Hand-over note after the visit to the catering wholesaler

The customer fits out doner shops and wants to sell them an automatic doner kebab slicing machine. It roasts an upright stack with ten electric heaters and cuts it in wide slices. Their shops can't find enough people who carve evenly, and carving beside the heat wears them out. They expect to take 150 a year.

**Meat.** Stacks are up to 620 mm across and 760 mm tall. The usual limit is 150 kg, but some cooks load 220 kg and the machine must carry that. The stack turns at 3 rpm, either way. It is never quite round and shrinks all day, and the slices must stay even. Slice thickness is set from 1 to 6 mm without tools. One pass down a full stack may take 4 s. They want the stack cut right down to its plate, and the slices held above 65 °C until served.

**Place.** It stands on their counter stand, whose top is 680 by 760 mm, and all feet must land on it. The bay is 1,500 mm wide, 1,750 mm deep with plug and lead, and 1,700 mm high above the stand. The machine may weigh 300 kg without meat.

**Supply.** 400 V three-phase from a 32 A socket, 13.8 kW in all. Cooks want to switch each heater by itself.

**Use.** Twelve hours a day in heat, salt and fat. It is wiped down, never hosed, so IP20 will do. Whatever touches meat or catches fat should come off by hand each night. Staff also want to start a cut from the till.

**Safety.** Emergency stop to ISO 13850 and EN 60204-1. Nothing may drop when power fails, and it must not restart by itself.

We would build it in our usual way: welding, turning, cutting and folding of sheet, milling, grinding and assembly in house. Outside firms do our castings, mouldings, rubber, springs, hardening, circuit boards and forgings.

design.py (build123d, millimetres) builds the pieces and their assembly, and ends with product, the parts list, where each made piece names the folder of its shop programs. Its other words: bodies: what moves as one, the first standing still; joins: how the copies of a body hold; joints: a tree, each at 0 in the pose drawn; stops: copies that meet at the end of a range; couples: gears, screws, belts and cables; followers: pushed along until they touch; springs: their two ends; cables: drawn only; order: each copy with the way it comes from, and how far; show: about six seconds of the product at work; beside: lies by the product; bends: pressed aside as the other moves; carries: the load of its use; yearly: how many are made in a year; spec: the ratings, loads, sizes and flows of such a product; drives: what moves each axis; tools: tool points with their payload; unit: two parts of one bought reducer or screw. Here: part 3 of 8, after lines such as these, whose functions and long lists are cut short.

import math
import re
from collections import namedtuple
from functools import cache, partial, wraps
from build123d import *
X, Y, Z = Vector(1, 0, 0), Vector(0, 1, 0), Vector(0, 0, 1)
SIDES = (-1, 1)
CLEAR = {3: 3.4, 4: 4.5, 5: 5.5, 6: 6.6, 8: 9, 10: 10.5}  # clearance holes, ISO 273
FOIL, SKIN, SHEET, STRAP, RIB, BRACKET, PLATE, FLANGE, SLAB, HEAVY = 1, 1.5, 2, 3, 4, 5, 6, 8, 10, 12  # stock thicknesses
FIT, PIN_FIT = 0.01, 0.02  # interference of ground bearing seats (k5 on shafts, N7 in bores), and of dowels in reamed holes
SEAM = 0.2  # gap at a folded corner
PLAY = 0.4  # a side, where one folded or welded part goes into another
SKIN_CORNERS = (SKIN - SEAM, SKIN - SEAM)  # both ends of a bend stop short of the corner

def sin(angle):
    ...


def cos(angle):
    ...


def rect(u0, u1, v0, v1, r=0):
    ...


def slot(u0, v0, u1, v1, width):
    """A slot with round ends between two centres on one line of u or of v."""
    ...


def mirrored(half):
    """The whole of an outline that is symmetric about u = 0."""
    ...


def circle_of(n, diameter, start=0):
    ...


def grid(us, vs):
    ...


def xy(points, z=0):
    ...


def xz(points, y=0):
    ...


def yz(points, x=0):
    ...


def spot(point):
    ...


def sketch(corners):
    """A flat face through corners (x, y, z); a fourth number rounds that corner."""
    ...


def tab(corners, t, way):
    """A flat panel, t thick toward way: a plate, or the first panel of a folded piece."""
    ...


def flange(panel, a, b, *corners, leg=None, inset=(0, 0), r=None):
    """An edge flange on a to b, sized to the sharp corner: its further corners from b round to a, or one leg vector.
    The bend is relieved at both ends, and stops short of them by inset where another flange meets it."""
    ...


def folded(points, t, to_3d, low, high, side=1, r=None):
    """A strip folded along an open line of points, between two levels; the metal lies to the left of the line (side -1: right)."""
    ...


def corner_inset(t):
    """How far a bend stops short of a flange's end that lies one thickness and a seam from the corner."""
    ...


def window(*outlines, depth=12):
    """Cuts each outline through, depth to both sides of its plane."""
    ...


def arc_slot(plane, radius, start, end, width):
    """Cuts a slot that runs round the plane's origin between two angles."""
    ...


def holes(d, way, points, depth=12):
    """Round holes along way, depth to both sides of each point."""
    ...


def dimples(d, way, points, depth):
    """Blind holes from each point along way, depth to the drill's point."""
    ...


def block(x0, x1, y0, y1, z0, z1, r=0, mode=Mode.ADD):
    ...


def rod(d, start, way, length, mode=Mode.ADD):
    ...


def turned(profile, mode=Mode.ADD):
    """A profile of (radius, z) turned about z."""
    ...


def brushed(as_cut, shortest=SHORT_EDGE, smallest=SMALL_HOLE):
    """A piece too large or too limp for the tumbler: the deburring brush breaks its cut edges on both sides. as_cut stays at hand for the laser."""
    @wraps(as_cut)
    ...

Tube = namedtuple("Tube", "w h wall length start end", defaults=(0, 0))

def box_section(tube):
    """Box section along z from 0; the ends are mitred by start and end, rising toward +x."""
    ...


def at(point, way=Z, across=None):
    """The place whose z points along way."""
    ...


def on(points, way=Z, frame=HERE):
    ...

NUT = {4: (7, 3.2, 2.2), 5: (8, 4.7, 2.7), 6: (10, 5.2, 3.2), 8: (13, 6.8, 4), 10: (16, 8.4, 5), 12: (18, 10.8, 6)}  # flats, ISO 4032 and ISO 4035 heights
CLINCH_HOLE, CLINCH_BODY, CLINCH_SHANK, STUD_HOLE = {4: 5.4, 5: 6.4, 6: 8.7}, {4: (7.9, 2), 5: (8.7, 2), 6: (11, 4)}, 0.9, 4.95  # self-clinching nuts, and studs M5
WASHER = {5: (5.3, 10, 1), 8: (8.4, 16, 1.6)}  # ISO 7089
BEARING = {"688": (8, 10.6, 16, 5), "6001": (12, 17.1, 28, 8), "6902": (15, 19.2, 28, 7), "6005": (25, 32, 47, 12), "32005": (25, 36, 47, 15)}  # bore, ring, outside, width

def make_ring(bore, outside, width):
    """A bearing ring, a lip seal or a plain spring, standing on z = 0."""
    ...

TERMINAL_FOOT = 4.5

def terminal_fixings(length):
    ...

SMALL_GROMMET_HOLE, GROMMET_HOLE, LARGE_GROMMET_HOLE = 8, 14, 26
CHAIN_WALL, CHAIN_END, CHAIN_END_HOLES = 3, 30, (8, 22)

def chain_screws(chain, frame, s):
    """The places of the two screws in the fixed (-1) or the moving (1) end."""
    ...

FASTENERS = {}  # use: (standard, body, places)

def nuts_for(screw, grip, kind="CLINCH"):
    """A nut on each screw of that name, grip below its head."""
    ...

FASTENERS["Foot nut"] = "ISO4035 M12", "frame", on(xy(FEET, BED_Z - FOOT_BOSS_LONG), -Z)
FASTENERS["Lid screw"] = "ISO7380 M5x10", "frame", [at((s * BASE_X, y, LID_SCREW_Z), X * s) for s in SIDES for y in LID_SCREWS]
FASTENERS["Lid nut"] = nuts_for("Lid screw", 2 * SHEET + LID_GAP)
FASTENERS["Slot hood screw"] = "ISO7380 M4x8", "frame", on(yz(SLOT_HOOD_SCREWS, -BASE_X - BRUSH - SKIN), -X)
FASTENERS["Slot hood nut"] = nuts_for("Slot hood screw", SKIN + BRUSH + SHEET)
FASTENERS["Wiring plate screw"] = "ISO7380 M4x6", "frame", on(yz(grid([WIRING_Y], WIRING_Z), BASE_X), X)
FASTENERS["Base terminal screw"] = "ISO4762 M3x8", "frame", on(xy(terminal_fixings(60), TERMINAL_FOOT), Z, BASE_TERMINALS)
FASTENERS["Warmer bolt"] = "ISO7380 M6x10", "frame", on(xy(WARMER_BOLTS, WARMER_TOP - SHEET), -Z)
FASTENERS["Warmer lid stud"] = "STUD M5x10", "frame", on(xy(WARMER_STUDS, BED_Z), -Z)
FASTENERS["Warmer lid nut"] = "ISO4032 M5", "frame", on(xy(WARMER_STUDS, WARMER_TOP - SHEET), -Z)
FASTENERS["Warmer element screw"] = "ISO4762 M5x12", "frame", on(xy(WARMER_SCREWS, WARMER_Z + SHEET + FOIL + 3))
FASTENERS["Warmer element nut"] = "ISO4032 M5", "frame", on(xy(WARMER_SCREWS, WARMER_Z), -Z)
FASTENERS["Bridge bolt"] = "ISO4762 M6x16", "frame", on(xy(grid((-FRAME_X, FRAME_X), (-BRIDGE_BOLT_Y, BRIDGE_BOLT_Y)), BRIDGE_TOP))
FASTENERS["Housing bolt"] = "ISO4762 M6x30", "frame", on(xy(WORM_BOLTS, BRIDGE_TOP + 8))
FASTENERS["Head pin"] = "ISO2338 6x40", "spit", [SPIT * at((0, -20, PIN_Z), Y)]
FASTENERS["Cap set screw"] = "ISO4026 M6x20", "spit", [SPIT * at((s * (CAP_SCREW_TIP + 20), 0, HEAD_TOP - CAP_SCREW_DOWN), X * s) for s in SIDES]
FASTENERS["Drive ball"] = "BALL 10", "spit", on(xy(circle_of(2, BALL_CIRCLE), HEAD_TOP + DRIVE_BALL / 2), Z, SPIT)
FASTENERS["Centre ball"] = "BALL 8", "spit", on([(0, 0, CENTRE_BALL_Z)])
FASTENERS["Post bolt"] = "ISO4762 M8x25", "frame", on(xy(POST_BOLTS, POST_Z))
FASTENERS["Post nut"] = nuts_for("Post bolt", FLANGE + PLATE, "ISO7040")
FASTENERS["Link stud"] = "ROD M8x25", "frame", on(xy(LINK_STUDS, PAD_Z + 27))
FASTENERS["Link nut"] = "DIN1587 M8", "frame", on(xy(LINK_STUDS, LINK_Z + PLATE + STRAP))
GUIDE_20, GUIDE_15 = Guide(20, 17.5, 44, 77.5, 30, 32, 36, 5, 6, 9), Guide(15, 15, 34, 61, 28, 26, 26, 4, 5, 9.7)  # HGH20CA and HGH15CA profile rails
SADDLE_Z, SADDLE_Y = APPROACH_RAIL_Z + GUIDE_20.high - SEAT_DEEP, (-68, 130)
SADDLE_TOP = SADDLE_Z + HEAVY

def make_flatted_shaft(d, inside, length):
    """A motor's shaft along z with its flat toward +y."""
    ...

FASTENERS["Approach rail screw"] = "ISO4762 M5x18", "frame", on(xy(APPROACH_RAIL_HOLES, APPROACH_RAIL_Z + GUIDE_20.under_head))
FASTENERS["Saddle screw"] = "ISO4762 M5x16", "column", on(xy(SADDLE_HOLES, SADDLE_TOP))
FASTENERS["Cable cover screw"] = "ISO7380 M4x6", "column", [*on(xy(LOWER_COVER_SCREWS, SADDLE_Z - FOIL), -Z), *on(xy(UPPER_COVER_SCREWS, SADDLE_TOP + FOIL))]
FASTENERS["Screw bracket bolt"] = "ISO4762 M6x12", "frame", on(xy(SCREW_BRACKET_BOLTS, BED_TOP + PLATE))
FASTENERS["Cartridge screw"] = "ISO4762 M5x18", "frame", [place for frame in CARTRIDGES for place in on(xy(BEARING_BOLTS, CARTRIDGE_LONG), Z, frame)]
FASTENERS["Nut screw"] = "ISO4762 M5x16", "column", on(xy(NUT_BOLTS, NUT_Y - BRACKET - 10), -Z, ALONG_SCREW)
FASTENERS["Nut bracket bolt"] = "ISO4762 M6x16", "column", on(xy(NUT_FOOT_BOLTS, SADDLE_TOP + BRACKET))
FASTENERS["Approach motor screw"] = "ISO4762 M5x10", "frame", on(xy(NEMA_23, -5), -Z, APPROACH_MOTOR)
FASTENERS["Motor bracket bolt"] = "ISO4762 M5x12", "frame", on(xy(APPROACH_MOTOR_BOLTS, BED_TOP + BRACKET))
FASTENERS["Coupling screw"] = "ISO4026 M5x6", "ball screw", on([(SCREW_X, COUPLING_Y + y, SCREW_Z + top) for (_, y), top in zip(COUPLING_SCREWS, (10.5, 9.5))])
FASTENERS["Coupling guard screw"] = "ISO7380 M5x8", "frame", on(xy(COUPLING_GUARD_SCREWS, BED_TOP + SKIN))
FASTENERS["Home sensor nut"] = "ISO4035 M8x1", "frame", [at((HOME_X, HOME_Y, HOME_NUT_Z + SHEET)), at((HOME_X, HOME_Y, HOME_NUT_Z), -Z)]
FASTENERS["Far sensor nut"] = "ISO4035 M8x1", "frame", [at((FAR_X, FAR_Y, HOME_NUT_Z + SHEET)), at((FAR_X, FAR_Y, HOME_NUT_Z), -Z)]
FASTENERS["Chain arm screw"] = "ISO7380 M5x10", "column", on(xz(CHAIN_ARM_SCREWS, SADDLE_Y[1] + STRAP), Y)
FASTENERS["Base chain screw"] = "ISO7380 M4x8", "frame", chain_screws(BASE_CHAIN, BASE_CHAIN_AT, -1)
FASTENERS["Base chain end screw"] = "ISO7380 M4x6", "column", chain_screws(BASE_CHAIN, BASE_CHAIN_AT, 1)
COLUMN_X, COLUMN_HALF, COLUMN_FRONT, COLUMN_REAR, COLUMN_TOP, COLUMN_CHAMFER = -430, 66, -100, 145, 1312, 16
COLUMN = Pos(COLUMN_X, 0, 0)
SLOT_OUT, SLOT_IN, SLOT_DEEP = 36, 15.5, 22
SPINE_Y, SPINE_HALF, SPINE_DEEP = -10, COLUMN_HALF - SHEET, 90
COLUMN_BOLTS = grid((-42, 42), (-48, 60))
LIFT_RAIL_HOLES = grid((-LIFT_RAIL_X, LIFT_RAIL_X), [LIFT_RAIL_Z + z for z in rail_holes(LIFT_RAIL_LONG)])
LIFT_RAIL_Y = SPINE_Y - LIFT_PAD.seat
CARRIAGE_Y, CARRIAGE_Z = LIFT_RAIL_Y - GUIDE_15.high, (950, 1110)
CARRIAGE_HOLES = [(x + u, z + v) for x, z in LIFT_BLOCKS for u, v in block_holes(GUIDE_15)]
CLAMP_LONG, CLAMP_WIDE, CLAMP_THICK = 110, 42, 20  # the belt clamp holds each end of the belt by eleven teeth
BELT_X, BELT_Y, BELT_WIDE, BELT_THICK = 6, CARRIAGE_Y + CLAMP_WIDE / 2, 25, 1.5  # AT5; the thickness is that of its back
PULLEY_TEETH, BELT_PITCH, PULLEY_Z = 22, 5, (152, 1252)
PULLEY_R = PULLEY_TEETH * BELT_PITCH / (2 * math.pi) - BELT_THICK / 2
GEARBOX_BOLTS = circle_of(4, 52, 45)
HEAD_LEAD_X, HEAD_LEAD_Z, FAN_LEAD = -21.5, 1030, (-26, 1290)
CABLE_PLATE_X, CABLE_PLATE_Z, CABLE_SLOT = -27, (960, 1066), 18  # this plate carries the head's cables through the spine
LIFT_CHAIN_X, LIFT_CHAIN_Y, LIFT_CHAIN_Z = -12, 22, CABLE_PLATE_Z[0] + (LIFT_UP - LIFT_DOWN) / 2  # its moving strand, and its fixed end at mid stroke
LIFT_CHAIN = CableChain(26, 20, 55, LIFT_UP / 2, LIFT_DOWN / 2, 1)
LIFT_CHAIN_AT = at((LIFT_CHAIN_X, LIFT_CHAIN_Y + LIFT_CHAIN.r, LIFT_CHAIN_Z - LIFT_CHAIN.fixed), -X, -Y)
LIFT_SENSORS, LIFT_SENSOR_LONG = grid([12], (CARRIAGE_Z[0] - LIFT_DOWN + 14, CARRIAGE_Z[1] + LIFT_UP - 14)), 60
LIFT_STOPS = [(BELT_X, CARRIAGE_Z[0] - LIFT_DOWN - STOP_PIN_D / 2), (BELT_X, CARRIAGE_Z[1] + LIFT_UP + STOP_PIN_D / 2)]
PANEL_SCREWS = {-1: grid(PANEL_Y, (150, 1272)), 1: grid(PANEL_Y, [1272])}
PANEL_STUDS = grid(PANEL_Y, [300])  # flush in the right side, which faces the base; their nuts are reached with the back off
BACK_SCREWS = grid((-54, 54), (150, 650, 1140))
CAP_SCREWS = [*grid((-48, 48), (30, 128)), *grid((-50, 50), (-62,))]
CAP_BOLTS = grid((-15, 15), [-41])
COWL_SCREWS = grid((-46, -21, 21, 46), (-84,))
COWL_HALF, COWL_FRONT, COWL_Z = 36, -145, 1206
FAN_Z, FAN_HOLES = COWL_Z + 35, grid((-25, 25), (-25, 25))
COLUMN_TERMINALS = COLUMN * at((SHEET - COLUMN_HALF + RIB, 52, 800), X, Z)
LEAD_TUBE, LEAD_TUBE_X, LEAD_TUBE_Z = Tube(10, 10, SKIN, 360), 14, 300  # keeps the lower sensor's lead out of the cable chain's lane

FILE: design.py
def fan(size, deep):
    """A fan's frame, hub and blades on z = 0."""
    block(-size / 2, size / 2, -size / 2, size / 2, 0, deep, 4)
    turned(rect(0.2 * size, 0.47 * size, 0, deep), Mode.SUBTRACT)
    add([Rot(0, 0, 360 * k / 7) * Pos(0.335 * size, 0, deep / 2) * Rot(40, 0, 0) * Solid.make_box(0.29 * size, 0.7 * deep, 1.2, Plane((-0.145 * size, -0.35 * deep, -0.6))) for k in range(7)])


def make_column_fan():
    with BuildPart() as part:
        fan(60, 20)
        holes(4, Z, xy(FAN_HOLES), 20)
    return part.part


def make_column_filter():  # a mat in a frame that is open below
    with BuildPart() as part:
        block(-30, 30, -30, 30, 0, 18, 3)
        block(-19, 19, -30, 26, 0, 12, mode=Mode.SUBTRACT)
        holes(CLEAR[4], Z, xy(FAN_HOLES), 20)
    return part.part


def make_lift_gearmotor():  # 200 W servo with brake and encoder on a 60 mm planetary gearbox; the shaft points to +z
    with BuildPart() as part:
        rod(40, (0, 0, 0), Z, 3)
        rod(60, (0, 0, 0), -Z, 46)
        block(-30, 30, -30, 30, -150, -46, 6)
        rod(52, (0, 0, -150), -Z, 22)
        block(-12, 12, -42, -30, -125, -95)  # plug
        holes(5, Z, xy(GEARBOX_BOLTS), 10)
        holes(14.06, Z, [(0, 0, 0)], 40)
    return part.part


def make_lift_gearmotor_shaft():  # with its DIN 6885 key, 5 x 5
    with BuildPart() as part:
        add(make_flatted_shaft(14, 30, 36))
        tab(yz(slot(0, 12, 0, 31, 5), 4), 5, X)
    return part.part


def pulley(bore):
    """A flanged AT5 pulley about z, centred on the belt."""
    half = BELT_WIDE / 2 + 0.5
    turned([(bore / 2, -half - 1.5), (PULLEY_R + 2.5, -half - 1.5), (PULLEY_R + 2.5, -half), (PULLEY_R, -half), (PULLEY_R, half), (PULLEY_R + 2.5, half), (PULLEY_R + 2.5, half + 1.5), (bore / 2, half + 1.5)])
    holes(2.4, Z, xy(circle_of(PULLEY_TEETH, 2 * PULLEY_R, 7.5)), half)


def make_lift_pulley():
    with BuildPart() as part:
        pulley(14)
        block(0, 9.3, -2.5, 2.5, -BELT_WIDE, BELT_WIDE, mode=Mode.SUBTRACT)
        holes(5, Y, [(0, PULLEY_R, 0)], PULLEY_R - 3)
    return part.part


def make_idler_pulley():
    with BuildPart() as part:
        pulley(14.06)
    return part.part


def make_lift_belt():  # an open length with both ends in the clamp, drawn as a closed loop without teeth
    with BuildPart() as part:
        outside, inside = (sketch(xz(slot(0, PULLEY_Z[0], 0, PULLEY_Z[1], 2 * r))) for r in (PULLEY_R + BELT_THICK, PULLEY_R))
        extrude(outside - inside, BELT_WIDE / 2, both=True)
    return part.part


LEAD_TUBE_AT = COLUMN * Pos(LEAD_TUBE_X, SPINE_Y + RIB + LEAD_TUBE.h / 2, LEAD_TUBE_Z)
LIFT_MOTOR = COLUMN * at((BELT_X, SPINE_Y + RIB, PULLEY_Z[1]), -Y, X)
PULLEYS = [COLUMN * at((BELT_X, BELT_Y, z), -Y, -X) for z in PULLEY_Z]  # the set screw is reached from below, between the belt's runs
FILTER = COLUMN * at((0, COWL_FRONT + SKIN + 18, FAN_Z), -Y, X)
LININGS = [COLUMN * Pos(x, 0, 0) for x in (-SLOT_OUT, SLOT_OUT - FOIL, -SLOT_IN - FOIL, SLOT_IN)]
FASTENERS["Column bolt"] = "ISO4762 M8x20", "column", on(xy(COLUMN_BOLTS, SADDLE_Z), -Z, COLUMN)
FASTENERS["Lift rail screw"] = "ISO4762 M4x16", "column", on(xz(LIFT_RAIL_HOLES, LIFT_RAIL_Y - GUIDE_15.under_head), -Y, COLUMN)
FASTENERS["Gearbox screw"] = "ISO7380 M5x12", "column", on(xy(GEARBOX_BOLTS, RIB), Z, LIFT_MOTOR)
FASTENERS["Pulley screw"] = "ISO4026 M5x8", "lift pulley", on([(0, 6.5 + 8, 0)], Y, PULLEYS[1])
FASTENERS["Idler washer"] = "ISO7089 M8", "column", on([(BELT_X, SPINE_Y + RIB, PULLEY_Z[0])], Y, COLUMN)
FASTENERS["Idler nut"] = "ISO7040 M8", "column", on([(BELT_X, SPINE_Y + RIB + WASHER[8][2], PULLEY_Z[0])], Y, COLUMN)
FASTENERS["Lift stop nut"] = "ISO7040 M8", "column", on(xz(LIFT_STOPS, SPINE_Y + RIB), Y, COLUMN)
FASTENERS["Lift sensor nut"] = "ISO4035 M8x1", "column", [COLUMN * at((x, y, z), way, Z) for y, way in ((SPINE_Y, -Y), (SPINE_Y + RIB, Y)) for x, z in LIFT_SENSORS]
FASTENERS["Column terminal screw"] = "ISO4762 M3x8", "column", on(xy(terminal_fixings(80), TERMINAL_FOOT), Z, COLUMN_TERMINALS)
FASTENERS["Lift chain screw"] = "ISO7380 M4x6", "column", chain_screws(LIFT_CHAIN, COLUMN * LIFT_CHAIN_AT, -1)
FASTENERS["Column side screw"] = "ISO7380 M4x6", "column", [place for s in SIDES for place in on(yz(PANEL_SCREWS[s], s * COLUMN_HALF), X * s, COLUMN)]
FASTENERS["Column side stud"] = "STUD M5x10", "column", on(yz(PANEL_STUDS, COLUMN_HALF), -X, COLUMN)
FASTENERS["Column side nut"] = "ISO4035 M5", "column", on(yz(PANEL_STUDS, SPINE_HALF - RIB), -X, COLUMN)
FASTENERS["Slot cover screw"] = "ISO7380 M4x8", "column", on(xz(grid([0], (SADDLE_TOP + SLAB / 2, COLUMN_TOP - SLAB / 2)), COLUMN_FRONT), -Y, COLUMN)
FASTENERS["Column back screw"] = "ISO7380 M4x6", "column", on(xz(BACK_SCREWS, COLUMN_REAR + SKIN), Y, COLUMN)
FASTENERS["Column back nut"] = nuts_for("Column back screw", SKIN + SHEET)
FASTENERS["Column cap screw"] = "ISO7380 M5x10", "column", on(xy(CAP_SCREWS, COLUMN_TOP + SHEET), Z, COLUMN)
FASTENERS["Column cap bolt"] = "ISO4762 M5x10", "column", on(xy(CAP_BOLTS, COLUMN_TOP + SHEET), Z, COLUMN)
FASTENERS["Cowl screw"] = "ISO7380 M4x6", "column", on(xy(COWL_SCREWS, COLUMN_TOP + SHEET + SKIN), Z, COLUMN)
FASTENERS["Cowl nut"] = nuts_for("Cowl screw", SKIN + SHEET)
FASTENERS["Column fan screw"] = "ISO7380 M4x30", "column", on(xz([(u, FAN_Z + v) for u, v in FAN_HOLES[::2]], COWL_FRONT), -Y, COLUMN)


# ---------------------------------------------------------------- carriage, bracket and arm

ARM, ARM_Y, ARM_Z, ARM_LEFT = 50, -380, 1209, -545
CHEEK_X = 124  # inside
CROSS_ARM = Tube(ARM, ARM, SHEET, -CHEEK_X - STRAP - ARM_LEFT)
STRUT_RISE, STRUT_TOP_Z, STRUT_LOW_Y = 34, 1188, -170

STRUT_TOP = Vector(COLUMN_X, ARM_Y + ARM / 2, STRUT_TOP_Z)
STRUT_WAY = Vector(0, cos(STRUT_RISE), -sin(STRUT_RISE))
STRUT = Tube(ARM, ARM, SHEET, (STRUT_LOW_Y - STRUT_TOP.Y) / cos(STRUT_RISE), -STRUT_RISE, 0)
CARRIAGE_FACING = 0.5  # milled off its back after welding
CARRIAGE_FRONT = CARRIAGE_Y + CARRIAGE_FACING - HEAVY
CLAMP_Z, BELT_GROOVE = sum(CARRIAGE_Z) / 2, (3, 1.3)  # the grooves take the AT5 teeth at their mean width
BELT_CLAMP = Pos(BELT_X + PULLEY_R - CLAMP_THICK / 2, BELT_Y, CLAMP_Z)
BELT_CLAMP_SCREWS, BELT_CLAMP_GRIP, BELT_PLATE_SCREWS = grid([0], (-30, 30)), 29, grid((-16.5, 16.5), (-45, -15, 15, 45))
CABLE_PLATE_SCREWS = grid([CABLE_PLATE_X + 8.5], (HEAD_LEAD_Z - 27, HEAD_LEAD_Z + 27))
KNEE_HIGH, KNEE_RIGHT = 30, COLUMN_X + ARM / 2
PIVOT_Y, PIVOT_Z = -383, 1203  # the feeler's axis, 6 behind the meat's surface at the set slice
SHIELD_Y, SHIELD_TOP, SHIELD_KNEE, SHIELD_FOOT = -477, 1237, 1149, (-454, 1088)
ARM_LEAD_X, ARM_LEAD_Z, CHEEK_LEAD = -178, ARM_Z + 7, (-447, 1223)
READER_SCREWS = (ARM_LEFT + 16, ARM_LEFT + 34)


def carriage_blank(stock=0):
    with BuildPart() as part:
        tab(xz(rect(-63, 63, *CARRIAGE_Z, 3), CARRIAGE_FRONT), CARRIAGE_Y - CARRIAGE_FRONT + stock, Y)
        holes(CLEAR[4], Y, xz(CARRIAGE_HOLES, CARRIAGE_Y))
        window(xz(slot(HEAD_LEAD_X + 2.5, HEAD_LEAD_Z - 7, HEAD_LEAD_X + 2.5, HEAD_LEAD_Z + 7, 12), CARRIAGE_Y))
        holes(6, Y, [(BELT_CLAMP.position.X, CARRIAGE_Y, CLAMP_Z + z) for _, z in BELT_CLAMP_SCREWS])
        holes(4, Y, xz(CABLE_PLATE_SCREWS, CARRIAGE_Y))
    return part.part


def make_carriage_plate():
    return carriage_blank()


def belt_grooves():
    return [BELT_PITCH * (k + 0.5) - CLAMP_LONG / 2 for k in range(CLAMP_LONG // BELT_PITCH)]


def make_belt_clamp():  # z along the belt, whose ends meet at its middle
    face, half, (wide, deep) = CLAMP_THICK / 2, CLAMP_WIDE / 2, BELT_GROOVE
    with BuildPart() as part:
        block(-face, face, -half, half, -CLAMP_LONG / 2, CLAMP_LONG / 2)
        window(*[xz(rect(face - deep, face, z - wide / 2, z + wide / 2)) for z in belt_grooves()], depth=half)
        holes(CLEAR[4], X, yz(BELT_PLATE_SCREWS))
        holes(CLEAR[6], Y, xz(BELT_CLAMP_SCREWS), half)
        holes(11, Y, xz(BELT_CLAMP_SCREWS, half), CLAMP_WIDE - BELT_CLAMP_GRIP)
    return part.part


def make_belt_plate():  # eight screws draw it on to the belt's back
    with BuildPart() as part:
        tab(yz(rect(0.5 - CLAMP_WIDE / 2, CLAMP_WIDE / 2, -CLAMP_LONG / 2, CLAMP_LONG / 2, 2), CLAMP_THICK / 2 + BELT_THICK), RIB, X)
        holes(4, X, yz(BELT_PLATE_SCREWS, CLAMP_THICK / 2))
    return part.part


def make_cable_plate():  # pulls the lift's cable chain, and keeps the cables that are tied to it off the slot's edges and the belt
    x, rear, (low, high) = CABLE_PLATE_X, LIFT_CHAIN_Y - LIFT_CHAIN.high / 2, CABLE_PLATE_Z
    with BuildPart() as part:
        web = tab(yz(rect(CARRIAGE_Y, rear, low, high), x), SHEET, X)
        for _, z in CABLE_PLATE_SCREWS:
            flange(web, (x, CARRIAGE_Y, z - 9), (x, CARRIAGE_Y, z + 9), leg=X * (CABLE_SLOT - 4))
        flange(web, (x, rear, low), (x, rear, low + CHAIN_END), leg=X * (LIFT_CHAIN_X + LIFT_CHAIN.wide / 2 - x))
        holes(CLEAR[4], Y, xz(CABLE_PLATE_SCREWS, CARRIAGE_Y), 4)
        holes(CLINCH_HOLE[4], Y, [screw.position for screw in chain_screws(LIFT_CHAIN, LIFT_CHAIN_AT, 1)], 6)
        holes(3.2, X, yz(grid([CARRIAGE_Y + 24], (HEAD_LEAD_Z - 11, HEAD_LEAD_Z + 11)), x), 3)  # for a cable tie
    return part.part


def make_bracket_side():
    with BuildPart() as part:
        tab(yz([(CARRIAGE_FRONT, 956), (-110, 956), (-194, 1041), (-203, 1054), (-180, 1093), (-106, 1107), (CARRIAGE_FRONT, 1107)]), RIB, X)
    return part.part


def make_bracket_chin():
    with BuildPart() as part:
        tab([(-ARM / 2, -109, 957), (ARM / 2, -109, 957), (ARM / 2, -194, 1044), (-ARM / 2, -194, 1044)], SHEET, Z)
    return part.part


def make_bracket_lid():
    with BuildPart() as part:
        tab([(-ARM / 2, -105, 1107), (ARM / 2, -105, 1107), (ARM / 2, -168, 1095), (-ARM / 2, -168, 1095)], SHEET, -Z)
    return part.part


def make_strut():
    with BuildPart() as part:
        box_section(STRUT)
    return part.part


@brushed
def make_cross_arm():  # x is the machine's y, and y its z
    with BuildPart() as part:
        box_section(CROSS_ARM)
        holes(22, X, [(ARM / 2, -6, COLUMN_X - ARM_LEFT)], 4)
        holes(24, X, [(-ARM / 2, ARM_LEAD_Z - ARM_Z, ARM_LEAD_X - ARM_LEFT)], 4)
        holes(CLEAR[4], X, [(ARM / 2, 0, x - ARM_LEFT) for x in READER_SCREWS], 4)
    return part.part


def make_knee_box():
    top, front, rear, bevel = ARM_Z - ARM / 2, ARM_Y - ARM / 2, ARM_Y + ARM / 2, 20
    low, inset = top - KNEE_HIGH, SKIN + SEAM
    with BuildPart() as part:
        floor = tab(xy(rect(ARM_LEFT + bevel, KNEE_RIGHT, front, rear), low), SKIN, Z)
        for y in (front, rear):
            flange(floor, (ARM_LEFT + bevel, y, low), (KNEE_RIGHT - inset, y, low), (KNEE_RIGHT - inset, y, top + 0.8), (ARM_LEFT, y, top + 0.8), (ARM_LEFT, y, low + 14), inset=(SKIN, SKIN - SEAM))
        flange(floor, (KNEE_RIGHT, front + inset, low), (KNEE_RIGHT, rear - inset, low), leg=Z * KNEE_HIGH, inset=SKIN_CORNERS)
        slope = flange(floor, (ARM_LEFT + bevel, front + inset, low), (ARM_LEFT + bevel, rear - inset, low), leg=Vector(-bevel, 0, 14), inset=SKIN_CORNERS)
        flange(slope, (ARM_LEFT, front + inset, low + 14), (ARM_LEFT, rear - inset, low + 14), leg=Z * (KNEE_HIGH - 14))
    return part.part


def make_arm_gusset():
    top, root, end, crank = ARM_Z + ARM / 2 - 2, ARM_Y - ARM / 2, -CHEEK_X - STRAP, 65
    knee, blunt = -160, 3
    a, b, c = Vector(knee - crank + blunt, root - blunt, top), Vector(knee, root - crank, top), Vector(end, root - crank, top)
    with BuildPart() as part:
        lid = tab([a, b, c, (end, root, top), a + Vector(blunt, blunt)], SKIN, -Z)
        flange(lid, a, b - (b - a).normalized(), leg=-Z * (ARM - 4), inset=(0, 3))
        flange(lid, b + X, c, leg=-Z * (ARM - 4), inset=(3, 0))
    return part.part


def cheek(x, way):
    tab_y, top = (-405, -369), 1324
    side = tab(yz([(SHIELD_Y, SHIELD_TOP), (tab_y[0], top - 10), (tab_y[0], top), (tab_y[1], top), (tab_y[1], top - 10), (-361, 1302), (-361, 1213), (-355, 1207), (-355, 1119), (-390, SHIELD_FOOT[1]),
                   SHIELD_FOOT, (SHIELD_Y, SHIELD_KNEE)], x), STRAP, way)
    flange(side, (x, tab_y[0], top), (x, tab_y[1], top), leg=way * 18)


def make_left_cheek():
    with BuildPart() as part:
        cheek(-CHEEK_X - STRAP, X)
        holes(BOSS_D + 0.2, X, [(-CHEEK_X, PIVOT_Y, PIVOT_Z)])
        holes(GROMMET_HOLE, X, yz([CHEEK_LEAD], -CHEEK_X))
        holes(CLINCH_HOLE[4], X, [place.position for place in FEELER_STOPS])
    return part.part


def make_right_cheek():
    with BuildPart() as part:
        cheek(CHEEK_X + STRAP, -X)
        holes(PLUNGER_BORE + 0.4, X, [(CHEEK_X, PIVOT_Y, PIVOT_Z)])
    return part.part


@brushed
def make_splash_shield():
    notch, low = 54, 1196
    with BuildPart() as part:
        front = tab(xz(mirrored([(CHEEK_X, SHIELD_KNEE), (CHEEK_X, SHIELD_TOP), (notch, SHIELD_TOP), (notch, low)]), SHIELD_Y), SKIN, Y)
        flange(front, (-CHEEK_X, SHIELD_Y, SHIELD_KNEE), (CHEEK_X, SHIELD_Y, SHIELD_KNEE), *yz([SHIELD_FOOT], CHEEK_X), *yz([SHIELD_FOOT], -CHEEK_X))
        for s in SIDES:
            flange(front, (s * notch, SHIELD_Y, SHIELD_TOP), (s * CHEEK_X, SHIELD_Y, SHIELD_TOP), leg=Y * 48)
        window(xz(rect(-notch, notch, 1168, 1178, 3), SHIELD_Y), xz(rect(-85, 85, 1184, 1190, 1), SHIELD_Y), depth=2)
    return part.part


BRACKET_SIDES = [COLUMN * Pos(x, 0, 0) for x in (-ARM / 2 - RIB, ARM / 2)]
FASTENERS["Carriage screw"] = "ISO4762 M4x16", "arm", on(xz(CARRIAGE_HOLES, CARRIAGE_FRONT), -Y, COLUMN)
FASTENERS["Belt clamp screw"] = "ISO4762 M6x40", "arm", on(xz(BELT_CLAMP_SCREWS, BELT_CLAMP_GRIP - CLAMP_WIDE / 2), Y, COLUMN * BELT_CLAMP)
FASTENERS["Belt plate screw"] = "ISO4762 M4x25", "arm", on(yz(BELT_PLATE_SCREWS, -CLAMP_THICK / 2), -X, COLUMN * BELT_CLAMP)
FASTENERS["Cable plate screw"] = "ISO4762 M4x12", "arm", on(xz(CABLE_PLATE_SCREWS, CARRIAGE_Y + SHEET), Y, COLUMN)
FASTENERS["Lift chain end screw"] = "ISO7380 M4x8", "arm", chain_screws(LIFT_CHAIN, COLUMN * LIFT_CHAIN_AT, 1)
FASTENERS["Lift chain end nut"] = nuts_for("Lift chain end screw", CHAIN_WALL + SHEET)

# ---------------------------------------------------------------- knife head; y along the blade's axis, z up its face

HEAD_TILT = 15
HEAD = Pos(0, -392, 1281) * Rot(HEAD_TILT, 0, 0)  # the middle of the blade's face
BLADE_D, BLADE_THICK, BLADE_BEVEL, BLADE_BORE, BLADE_PIN = 140, SHEET, 8, 12, 14
THINNER, THICKER, WEAR = 2.5, 4, 6  # from the 3 mm slice
HOUSING_X, HOUSING_FRONT, HOUSING_REAR = 50.5, -189, -17  # x inside
HOUSING_LINE = [(HOUSING_FRONT, -20), (HOUSING_FRONT, 35), (-174, 55), (-138, 104), (4, 88)]
BED_HALF, BED_FLOOR, BED_ENDS = HOUSING_X - PLAY, -55, (-158, -32)
APRON_TOP = -44
EDGE = HEAD * at((0, 0, -BLADE_D / 2), X, Y)  # the cradle swings about the lowest point of the cutting edge; z is the machine's x
FLATTER, STEEPER = 3, 2  # the blade's angle to the meat is set from 12 to 17 degrees
CRADLE_X, CRADLE_Y = CHEEK_X - FLANGE - FOIL - STRAP, -52  # inside its plates; a shim on each side fills what the welded cheeks leave
CRADLE_BEAM = Tube(40, 20, SHEET, 2 * CRADLE_X)
CRADLE_ARCS = [(62, 230), (85, 190)]  # radius and angle of the two screws on each side
CRADLE_SCREWS = [(r * cos(angle), r * sin(angle)) for r, angle in CRADLE_ARCS]
GUIDE_SCREWS = [(-142, -7), (-45, -7)]
GUIDE_EXIT = THINNER + 6  # the rear two stay in the bed: with the front two and the thickness screw out, the head is drawn back so far and lifted off
CLAMP_SCREWS, WEAR_PIN = [(-150, 44), (-56, 36)], (-92, 36)
SHOULDER_D, SHOULDER_LONG, SHOULDER_THREAD = 5.5, 2.5, 6
SHOULDER_SLOT = SHOULDER_D + 0.25
THICKNESS_Z, STOP_Z = -2, 22
CARRIER_X, CARRIER_Y, CARRIER_Z = HOUSING_X - PLAY, -42, (12, 62)  # its half width, and the motors' faces
MOTOR_BOLTS, MOTOR_D, MOTOR_LONG = circle_of(4, 46, 45), 57, 85
STONE_Z, STONE_GAP, STONE_BOLTS = BLADE_D / 2, 1, [(-9.5, 0), (9.5, 0)]
STONE_D, STONE_BACK, STONE_ROD = 30, -14, 33  # it reaches the whole bevel of a worn blade
NOSE_Y, NOSE_SEAT, NOSE_END, NOSE_SPIGOT, MOTOR_PILOT = CARRIER_Y + STRAP, -30, -9, 32, 25  # the nose reaches through the carrier and is centred on the motor's pilot
HUB_TAIL, HUB_SLOT, MOTOR_PIN_Y, MOTOR_PIN_LONG = NOSE_Y + 1, (3.4, 5), -35.5, 14  # the motor's shaft is free in the hub, and drives it by a spring pin in a slot
HUB_FLANGE, CIRCLIP_GROOVE = 38, (14.3, 1.1)  # DIN 471, 15 x 1
NOSE_GROOVE, NOSE_CIRCLIP = (29.4, 1.3), (2.9, 1.2)  # DIN 472, 28 x 1.2: it holds the bearings on their shoulder when the nose is hot
BEARINGS_END = NOSE_SEAT + 2 * BEARING["6902"][3]
YOKE_HALF, COVER_Y, COVER_LOW = 99, 8, -17
COVER_HALF = YOKE_HALF + PLAY + SHEET
COVER_SCREW, COVER_PIN = (-3, 102), (-3, -8)  # the cover drops on to two pins before its thumb screws go in, so it cannot swing; it clears the blade screw by 3.5
KNOB_D, KNOB_THICK, COVER_SCREW_LONG, CLAMP_SCREW_LONG = 20, 7, 8, 10
BLADE_SCREW_HEAD, BLADE_SCREW_LONG, SCREW_SLOT = 2.5, 9.2, (1.5, 1.3)
ALONG_BLADE = HEAD * Rot(-90, 0, 0)  # z along the blade's axis
BED_LEAD = (-70, -36)


def make_cradle_beam():
    with BuildPart() as part:
        box_section(CRADLE_BEAM)
    return part.part


def cradle_seat(t, hole):
    rear, front = (spot(p) for p in xy(CRADLE_SCREWS))
    along = (front - rear).normalized() * 9
    across = along.cross(Z)
    with BuildPart() as part:
        tab([(*corner, 4) for corner in (rear - along - across, rear - along + across, front + along + across, front + along - across)], t, Z)
        holes(hole, Z, xy(CRADLE_SCREWS))
    return part.part


def make_cradle_pad():  # welded inside a cheek
    return cradle_seat(FLANGE, 6)


def make_cradle_shim():  # slipped in after the cradle; also cut in 0.5 to 2, to suit
    return cradle_seat(FOIL, CLEAR[6])


def make_cradle_plate():
    with BuildPart() as part:
        tab(xy([(-30, 17, 2), (-74, 17, 2), (-95, -3, 6), (-94, -31, 6), (-42, -62, 6), (-24, -51, 6), (-38, -30, 6), (-30, -7, 2)]), STRAP, Z)
        for radius, angle in CRADLE_ARCS:
            arc_slot(Plane.XY, radius, angle - STEEPER, angle + FLATTER, 6.2)
    return part.part


def make_head_bed():
    with BuildPart() as part:
        floor = tab(xy(rect(-BED_HALF, BED_HALF, *BED_ENDS), BED_FLOOR), RIB, Z)
        half, inset = BED_HALF - RIB - SEAM, corner_inset(RIB)
        for s in SIDES:
            flange(floor, (s * BED_HALF, BED_ENDS[0] + RIB + SEAM, BED_FLOOR), (s * BED_HALF, BED_ENDS[1], BED_FLOOR), leg=Z * 58, inset=(inset, 0))
        flange(floor, (-half, BED_ENDS[0], BED_FLOOR), (half, BED_ENDS[0], BED_FLOOR), (half, BED_ENDS[0], 32, 6), (-half, BED_ENDS[0], 32, 6), inset=(inset, inset))
        holes(4, X, yz(GUIDE_SCREWS), 60)
        holes(CLEAR[6], Y, [(0, BED_ENDS[0], THICKNESS_Z)], 5)
        holes(4.2, Y, [(0, BED_ENDS[0], -37)], 5)
        holes(10.2, Z, [(0, BED_ENDS[0] + 24, BED_FLOOR)], 5)  # drain
        holes(GROMMET_HOLE, X, yz([BED_LEAD], -BED_HALF), 5)
    return part.part


def make_bed_apron():  # shuts the bed's mouth below the motor carrier
    with BuildPart() as part:
        tab(xz(mirrored([(BED_HALF, BED_FLOOR, 9), (BED_HALF, APRON_TOP, 2)]), BED_ENDS[1]), SKIN, Y)
    return part.part


def make_apron_seal():  # clips on the apron's edge; its lip bears on the motor carrier at every setting, and sheds the fat back inside the shield
    rear, front, top, tip = BED_ENDS[1] + 0.3, BED_ENDS[1] + SKIN - 0.3, APRON_TOP, CARRIER_Y + STRAP - 0.3
    section = [(rear, top), (front, top), (front, top - 3.5), (front + 1.5, top - 3.5), (front + 1.5, top + 0.5), (tip + 0.8, top + 8), (tip, top + 7), (rear - 0.7, top + 1.5), (rear - 1.5, top + 0.5), (rear - 1.5, top - 3.5), (rear, top - 3.5)]
    with BuildPart() as part:
        extrude(sketch(yz(section)), BED_HALF - RIB - SEAM, both=True)
    return part.part


def make_housing_side():
    (front_y, front_z), (rear_y, rear_z), low, r = *GUIDE_SCREWS, -48, SHOULDER_SLOT / 2
    way_out = rear_y + GUIDE_EXIT
    with BuildPart() as part:
        tab(yz([*HOUSING_LINE, (-7, 52), (HOUSING_REAR, -25), (HOUSING_REAR, low), (way_out + r + 1, low), (way_out + r, low + 1), (way_out + r, rear_z + r, r), (rear_y - THICKER - r, rear_z + r, r),
                (rear_y - THICKER - r, rear_z - r, r), (way_out - r, rear_z - r, 1), (way_out - r, low + 1), (way_out - r - 1, low), (-45, low), (-58, -20)]), SKIN, X)
        window(yz(slot(front_y - THICKER, front_z, front_y + THINNER, front_z, SHOULDER_SLOT)), *[yz(slot(y, z - 18, y, z + 8, 6.4)) for y, z in CLAMP_SCREWS], yz(slot(*WEAR_PIN, WEAR_PIN[0], WEAR_PIN[1] - WEAR, SHOULDER_SLOT)))
        window(yz(slot(-173, 33, -173, 47, 1.6)))  # relief slit
        holes(3.2, X, yz([(-30, 4)]))
    return part.part


def make_housing_front():
    with BuildPart() as part:
        folded([*HOUSING_LINE[:2], (-175.5, 53)], SHEET, yz, -HOUSING_X, HOUSING_X, side=-1)
        holes(6.2, Y, [(0, HOUSING_FRONT, THICKNESS_Z)], 4)
        holes(CLINCH_HOLE[5], Y, [(0, HOUSING_FRONT, STOP_Z)], 4)
        holes(5.2, Y, xz(grid((-26, 26), [-6]), HOUSING_FRONT), 4)
    return part.part


def make_housing_top():
    with BuildPart() as part:
        folded(HOUSING_LINE[2:], SKIN, yz, -HOUSING_X, HOUSING_X, side=-1)
    return part.part


def make_cover_yoke():
    half, (low, high), edge = YOKE_HALF, (-50, -33), COVER_Y - 2 * SHEET
    with BuildPart() as part:
        web = tab(xz(rect(-half, half, low, high), HOUSING_REAR), STRAP, Y)
        for s in SIDES:
            flange(web, (s * half, HOUSING_REAR, low), (s * half, HOUSING_REAR, high), *yz([(-10, high), (-10, 112, 4), (edge, 112, 4), (edge, low, 4)], s * half))
        holes(CLINCH_HOLE[5], X, yz([COVER_SCREW]), half)
        holes(4, X, yz([COVER_PIN]), half)
    return part.part


def make_blade_cover():
    low, eave, half, (pin_y, pin_z), r, corner = COVER_LOW, 120, COVER_HALF - SHEET - SEAM, COVER_PIN, SHOULDER_SLOT / 2, corner_inset(SHEET)
    notch = [(pin_y - r - 1, low), (pin_y - r, low + 1), (pin_y - r, pin_z + r, r), (pin_y + r, pin_z + r, r), (pin_y + r, low + 1), (pin_y + r + 1, low)]
    with BuildPart() as part:
        face = tab(xz(rect(-COVER_HALF, COVER_HALF, low, eave), COVER_Y), SHEET, -Y)
        for s in SIDES:
            x = s * COVER_HALF
            flange(face, (x, COVER_Y, low), (x, COVER_Y, eave - 2), *yz([(COVER_Y - 10.5, eave + 11), (COVER_Y - 23.5, eave + 11, 3), (COVER_Y - 27, 90), (COVER_Y - 27, low, 8), *notch], x), inset=(0, 1))
        roof = flange(face, (-half, COVER_Y, eave), (half, COVER_Y, eave), leg=Vector(0, -10, 12), inset=(corner, corner))
        flange(roof, (-half, COVER_Y - 10, eave + 12), (half, COVER_Y - 10, eave + 12), leg=-Y * 13)
        holes(CLEAR[5], X, yz([COVER_SCREW]), COVER_HALF + 1)
    return part.part


GUARD_WIDE = YOKE_HALF - STRAP - HOUSING_X - SKIN


def make_blade_guard():
    with BuildPart() as part:
        tab(xz(rect(0, GUARD_WIDE, -28, 110), -8), SKIN, -Y)
    return part.part


def make_motor_carrier():  # fills the housing and the bed, and so walls the motors off from the blade
    rear, (low, high), half, inner = CARRIER_Y + STRAP, CARRIER_Z, CARRIER_X - RIB, BED_HALF - RIB - 0.6
    tip, screw = BED_HALF - SHOULDER_THREAD - 0.6, GUIDE_SCREWS[1][1]
    notch = [(inner, screw - 3), (tip, screw - 3), (tip, screw + 3 + WEAR), (inner, screw + 3 + WEAR)]  # for a guide screw's tip
    with BuildPart() as part:
        tab(xz(mirrored([(inner, BED_FLOOR + RIB + WEAR + 1, 6), *notch, (inner, low), (half, low), (half, high + 0.5), (CARRIER_X, high + 0.5), (CARRIER_X, STONE_Z + 20, 2)]), rear), STRAP, -Y)
        holes(NOSE_SPIGOT + 0.3, Y, [(0, rear, 0)])
        holes(CLEAR[4], Y, xz(MOTOR_BOLTS, rear))
        holes(10.2, Y, [(0, rear, STONE_Z)])
        holes(CLEAR[3], Y, xz([(x, STONE_Z) for x, _ in STONE_BOLTS], rear))
    return part.part


def make_carrier_side():
    rear, (low, high) = CARRIER_Y + STRAP, CARRIER_Z
    with BuildPart() as part:
        tab(yz([(rear, low), (rear, high), (-160, high, 6), (-160, low + 22, 6), (-130, low)]), RIB, X)
        holes(CLINCH_HOLE[6], X, yz(CLAMP_SCREWS))
        holes(4, X, yz([WEAR_PIN]))
    return part.part


def make_blade_motor():  # 57 mm brushless motor; z = 0 is its face
    with BuildPart() as part:
        turned([(0, -MOTOR_LONG), (MOTOR_D / 2, -MOTOR_LONG, 3), (MOTOR_D / 2, 0), (MOTOR_PILOT / 2, 0), (MOTOR_PILOT / 2, 2), (4.03, 2), (4.03, -4.97), (5.03, -4.97), (5.03, -50.03), (0, -50.03)])
        block(-40, -20, 12, 28, -MOTOR_LONG + 4, -MOTOR_LONG + 20, 2)  # plug
        holes(4, Z, xy(MOTOR_BOLTS), 8)
    return part.part


def make_blade_motor_shaft():  # its shoulders stand between the motor's bearings
    with BuildPart() as part:
        turned([(0, -50), (5, -50), (5, -5), (4, -5), (4, 19.5), (3.5, 20), (0, 20)])
        holes(3, X, [(0, 0, MOTOR_PIN_Y - CARRIER_Y)])
    return part.part


def make_sharpener_motor():  # presses the stone on the running blade
    with BuildPart() as part:
        turned([(0, -42), (14, -42, 2), (14, 0), (5, 0), (5, 2.5), (2.03, 2.5), (2.03, -30), (0, -30)])
        holes(3, Z, xy(STONE_BOLTS), 5)
    return part.part


def make_sharpener_shaft():
    with BuildPart() as part:
        turned([(0, -25), (2, -25), (2, STONE_ROD - 0.4), (1.6, STONE_ROD), (0, STONE_ROD)])
    return part.part


def make_sharpening_stone():  # its cone lies along the blade's bevel; with the lock nut eased it is turned to a fresh line, or screwed off
    r = STONE_D / 2
    with BuildPart() as part:
        turned([(0, -STONE_GAP), (r, -STONE_GAP - r * BLADE_THICK / BLADE_BEVEL), (r, STONE_BACK), (2, STONE_BACK), (2, -7), (0, -7)])
    return part.part


def blade_nose_blank():
    seat, pilot, back = (BEARING["6902"][2] - FIT) / 2, MOTOR_PILOT / 2 + 0.01, CARRIER_Y + 0.2
    with BuildPart() as part:
        turned([(pilot, back + 0.3), (pilot + 0.3, back), (NOSE_SPIGOT / 2, back), (NOSE_SPIGOT / 2, NOSE_Y), (28, NOSE_Y), (28, NOSE_Y + 3.5), (18, NOSE_Y + 3.5), (18, NOSE_END - 1), (17, NOSE_END),
                (seat + 0.5, NOSE_END), (seat, NOSE_END - 0.5), (seat, NOSE_SEAT), (pilot, NOSE_SEAT)])
        holes(CLEAR[4], Z, xy(MOTOR_BOLTS, NOSE_Y))
    return part.part


def make_blade_nose():
    with BuildPart() as part:
        add(blade_nose_blank())
        rod(NOSE_GROOVE[0], (0, 0, BEARINGS_END), Z, NOSE_GROOVE[1], mode=Mode.SUBTRACT)
    return part.part

def make_blade_hub():
    journal, shoulder, back, bore = (BEARING["6902"][0] + FIT) / 2, BEARINGS_END, -BLADE_THICK, 4.25
    groove, edge = CIRCLIP_GROOVE[0] / 2, NOSE_SEAT - CIRCLIP_GROOVE[1]
    with BuildPart() as part:
        turned([(bore, HUB_TAIL), (journal - 0.5, HUB_TAIL), (journal, HUB_TAIL + 0.5), (journal, edge), (groove, edge), (groove, NOSE_SEAT), (journal, NOSE_SEAT), (journal, shoulder), (9, shoulder),
                (9, back - 6), (HUB_FLANGE / 2, back - 6), (HUB_FLANGE / 2, back), (BLADE_BORE / 2 - 0.1, back), (BLADE_BORE / 2 - 0.1, -0.3), (3, -0.3), (3, -11), (2.5, -11), (2.5, -21), (bore, -21)])
        window(xy(rect(-10, 10, -HUB_SLOT[0] / 2, HUB_SLOT[0] / 2), HUB_TAIL), depth=HUB_SLOT[1])
        holes(3 - PIN_FIT, Z, [(BLADE_PIN, 0, back)], 6)
        for s in SIDES:
            dimples(4.1, -Y * s, [(0, s * HUB_FLANGE / 2, back - 3)], 11)  # a 4 mm rod in one of these holds the spindle for the blade screw
    return part.part


def make_circlip():
    with BuildPart() as part:
        turned(rect(CIRCLIP_GROOVE[0] / 2, 9.3, 0, 1))
        block(0, 10, -0.75, 0.75, 0, 1, mode=Mode.SUBTRACT)
    return part.part


def make_nose_circlip():
    r, (wide, thick) = NOSE_GROOVE[0] / 2, NOSE_CIRCLIP
    with BuildPart() as part:
        turned(rect(r - wide, r, 0, thick))
        block(0, r, -4, 4, 0, thick, mode=Mode.SUBTRACT)
    return part.part


def blade_blank(stock=0):
    with BuildPart() as part:
        rod(BLADE_D, (0, 0, -stock), Z, BLADE_THICK + 2 * stock)
        holes(BLADE_BORE, Z, [(0, 0, 0)])
        holes(3.3, Z, [(BLADE_PIN, 0, 0)])
    return part.part


def make_blade():
    r = BLADE_D / 2
    with BuildPart() as part:
        add(blade_blank())
        turned([(r - 2 * BLADE_BEVEL, 2 * BLADE_THICK), (r + BLADE_BEVEL, -BLADE_THICK), (r + BLADE_BEVEL, 2 * BLADE_THICK)], Mode.SUBTRACT)
    return part.part


def make_blade_screw():  # the blade turns the way that tightens it, and the pin takes the torque
    r = KNOB_D / 2
    with BuildPart() as part:
        turned([(0, -BLADE_SCREW_LONG), (2.3, -BLADE_SCREW_LONG), (3, 0.7 - BLADE_SCREW_LONG), (3, -1.5), (2.3, -1.5), (2.3, 0), (r, 0), (r, BLADE_SCREW_HEAD - 1), (r - 1, BLADE_SCREW_HEAD), (0, BLADE_SCREW_HEAD)])
        window(xy(rect(-KNOB_D, KNOB_D, -SCREW_SLOT[0] / 2, SCREW_SLOT[0] / 2), BLADE_SCREW_HEAD), depth=SCREW_SLOT[1])
    return part.part


def thumb_screw(d, length, neck):
    """z = 0 is the shoulder."""
    r = KNOB_D / 2
    with BuildPart() as part:
        turned([(0, -length), (d / 2 - 0.7, -length), (d / 2, 0.7 - length), (d / 2, 0), (7, 0), (7, neck), (r - 0.5, neck), (r, neck + 0.5), (r, neck + KNOB_THICK - 1), (r - 1, neck + KNOB_THICK), (0, neck + KNOB_THICK)])
    return part.part


def make_cover_screw():
    return thumb_screw(5, COVER_SCREW_LONG, 3)


def make_clamp_screw():
    return thumb_screw(6, CLAMP_SCREW_LONG, 12)


THICKNESS_LONG, THICKNESS_OUT, STOP_OUT = 44, 10, 4.5  # past the thinnest slice the head stands at its slots' ends, and the screw comes out
STOP_LONG = BED_ENDS[0] - HOUSING_FRONT - THICKER + STOP_OUT


def make_thickness_screw():
    return thumb_screw(6, THICKNESS_LONG, 5)


def make_stop_screw():  # limits the thickest slice
    return thumb_screw(5, STOP_LONG, 1)


THICKNESS_SPRING = BED_ENDS[0] - HOUSING_FRONT - SHEET  # fitted length


def make_thickness_spring():
    return make_ring(7.6, 10, THICKNESS_SPRING)


def make_shoulder_screw():  # DIN 923 M4; z = 0 is the shoulder's seat
    with BuildPart() as part:
        turned([(0, -SHOULDER_THREAD), (1.6, -SHOULDER_THREAD), (2, 0.4 - SHOULDER_THREAD), (2, 0), (SHOULDER_D / 2, 0), (SHOULDER_D / 2, SHOULDER_LONG), (4.25, SHOULDER_LONG), (4.25, SHOULDER_LONG + 2.4, 0.8), (0, SHOULDER_LONG + 2.4)])
        block(-5, 5, -0.5, 0.5, SHOULDER_LONG + 1.2, SHOULDER_LONG + 3, mode=Mode.SUBTRACT)
    return part.part


def make_guide_thumb_screw():  # z = 0 is the shoulder's seat
    r, top = KNOB_D / 2, SHOULDER_LONG + KNOB_THICK
    with BuildPart() as part:
        turned([(0, -SHOULDER_THREAD), (1.6, -SHOULDER_THREAD), (2, 0.4 - SHOULDER_THREAD), (2, 0), (SHOULDER_D / 2, 0), (SHOULDER_D / 2, SHOULDER_LONG), (r - 0.5, SHOULDER_LONG),
                (r, SHOULDER_LONG + 0.5), (r, top - 1), (r - 1, top), (0, top)])
    return part.part


def either_side(points, x, way=1):
    return [place for s in SIDES for place in on(yz(points, s * x), X * s * way, HEAD)]


STONE = ALONG_BLADE * Pos(0, -STONE_Z, 0)
FASTENERS["Cradle screw"] = "ISO4762 M6x10", "arm", [place for s in SIDES for place in on(xy(CRADLE_SCREWS, s * CRADLE_X), -Z * s, EDGE)]
FASTENERS["Cover nut"] = "CLINCH M5", "head", either_side([COVER_SCREW], YOKE_HALF - STRAP, -1)
FASTENERS["Clamp nut"] = "CLINCH M6", "carrier", either_side(CLAMP_SCREWS, CARRIER_X - RIB, -1)
FASTENERS["Housing nut"] = "CLINCH M5", "head", on([(0, HOUSING_FRONT + SHEET, STOP_Z)], Y, HEAD)
FASTENERS["Stop screw nut"] = "ISO4035 M5", "head", on([(0, HOUSING_FRONT, STOP_Z)], -Y, HEAD)
FASTENERS["Blade motor screw"] = "ISO4762 M4x12", "carrier", on(xy(MOTOR_BOLTS, NOSE_Y + 3.5), Z, ALONG_BLADE)
FASTENERS["Sharpener screw"] = "ISO4762 M3x6", "carrier", on(xy(STONE_BOLTS, NOSE_Y), Z, STONE)
FASTENERS["Stone nut"] = "ISO4035 M4", "sharpener", on([(0, 0, STONE_BACK - NUT[4][2])], Z, STONE)
FASTENERS["Blade pin"] = "ISO2338 3x6", "blade", on([(BLADE_PIN, 0, -6.2)], Z, ALONG_BLADE)

# ---------------------------------------------------------------- feeler; z along its axis is the machine's x, and y is up

PIVOT = at((0, PIVOT_Y, PIVOT_Z), X, Y)
# The bar's top edge lies on its axis, and its knee rides on the meat: 14 before the axis at rest, and 6 at the set slice, which is mid swing.
# So it reads 8 too far and 6 too near, at 2.5 degrees a mm. Its lip leads the cut, and a ledge in the meat swings it in.
FEELER_SWING, FEELER_REST, FEELER_HALF, FEELER_KNEE = 40, 35, 111, 26
FEELER_LIP_HALF, FEELER_LIP, FEELER_BEND, FEELER_TAB = 100, 30, 65, 34
FEELER = PIVOT * Rot(0, 0, FEELER_REST)
BOSS_D, DRIVE_BOSS_LONG, FREE_BOSS_LONG, FEELER_SHAFT_D = 24, 12, 6, 8
FEELER_SHIFT = 6.5  # with the plunger pulled, the bar slides so far to the right and comes off its shaft
FEELER_PIN_X, FEELER_SLOT = -121, (3.05, 3.5)  # the shaft's cross pin, and the width and depth of the slot that takes it; both lie to one side, so the bar goes on one way only
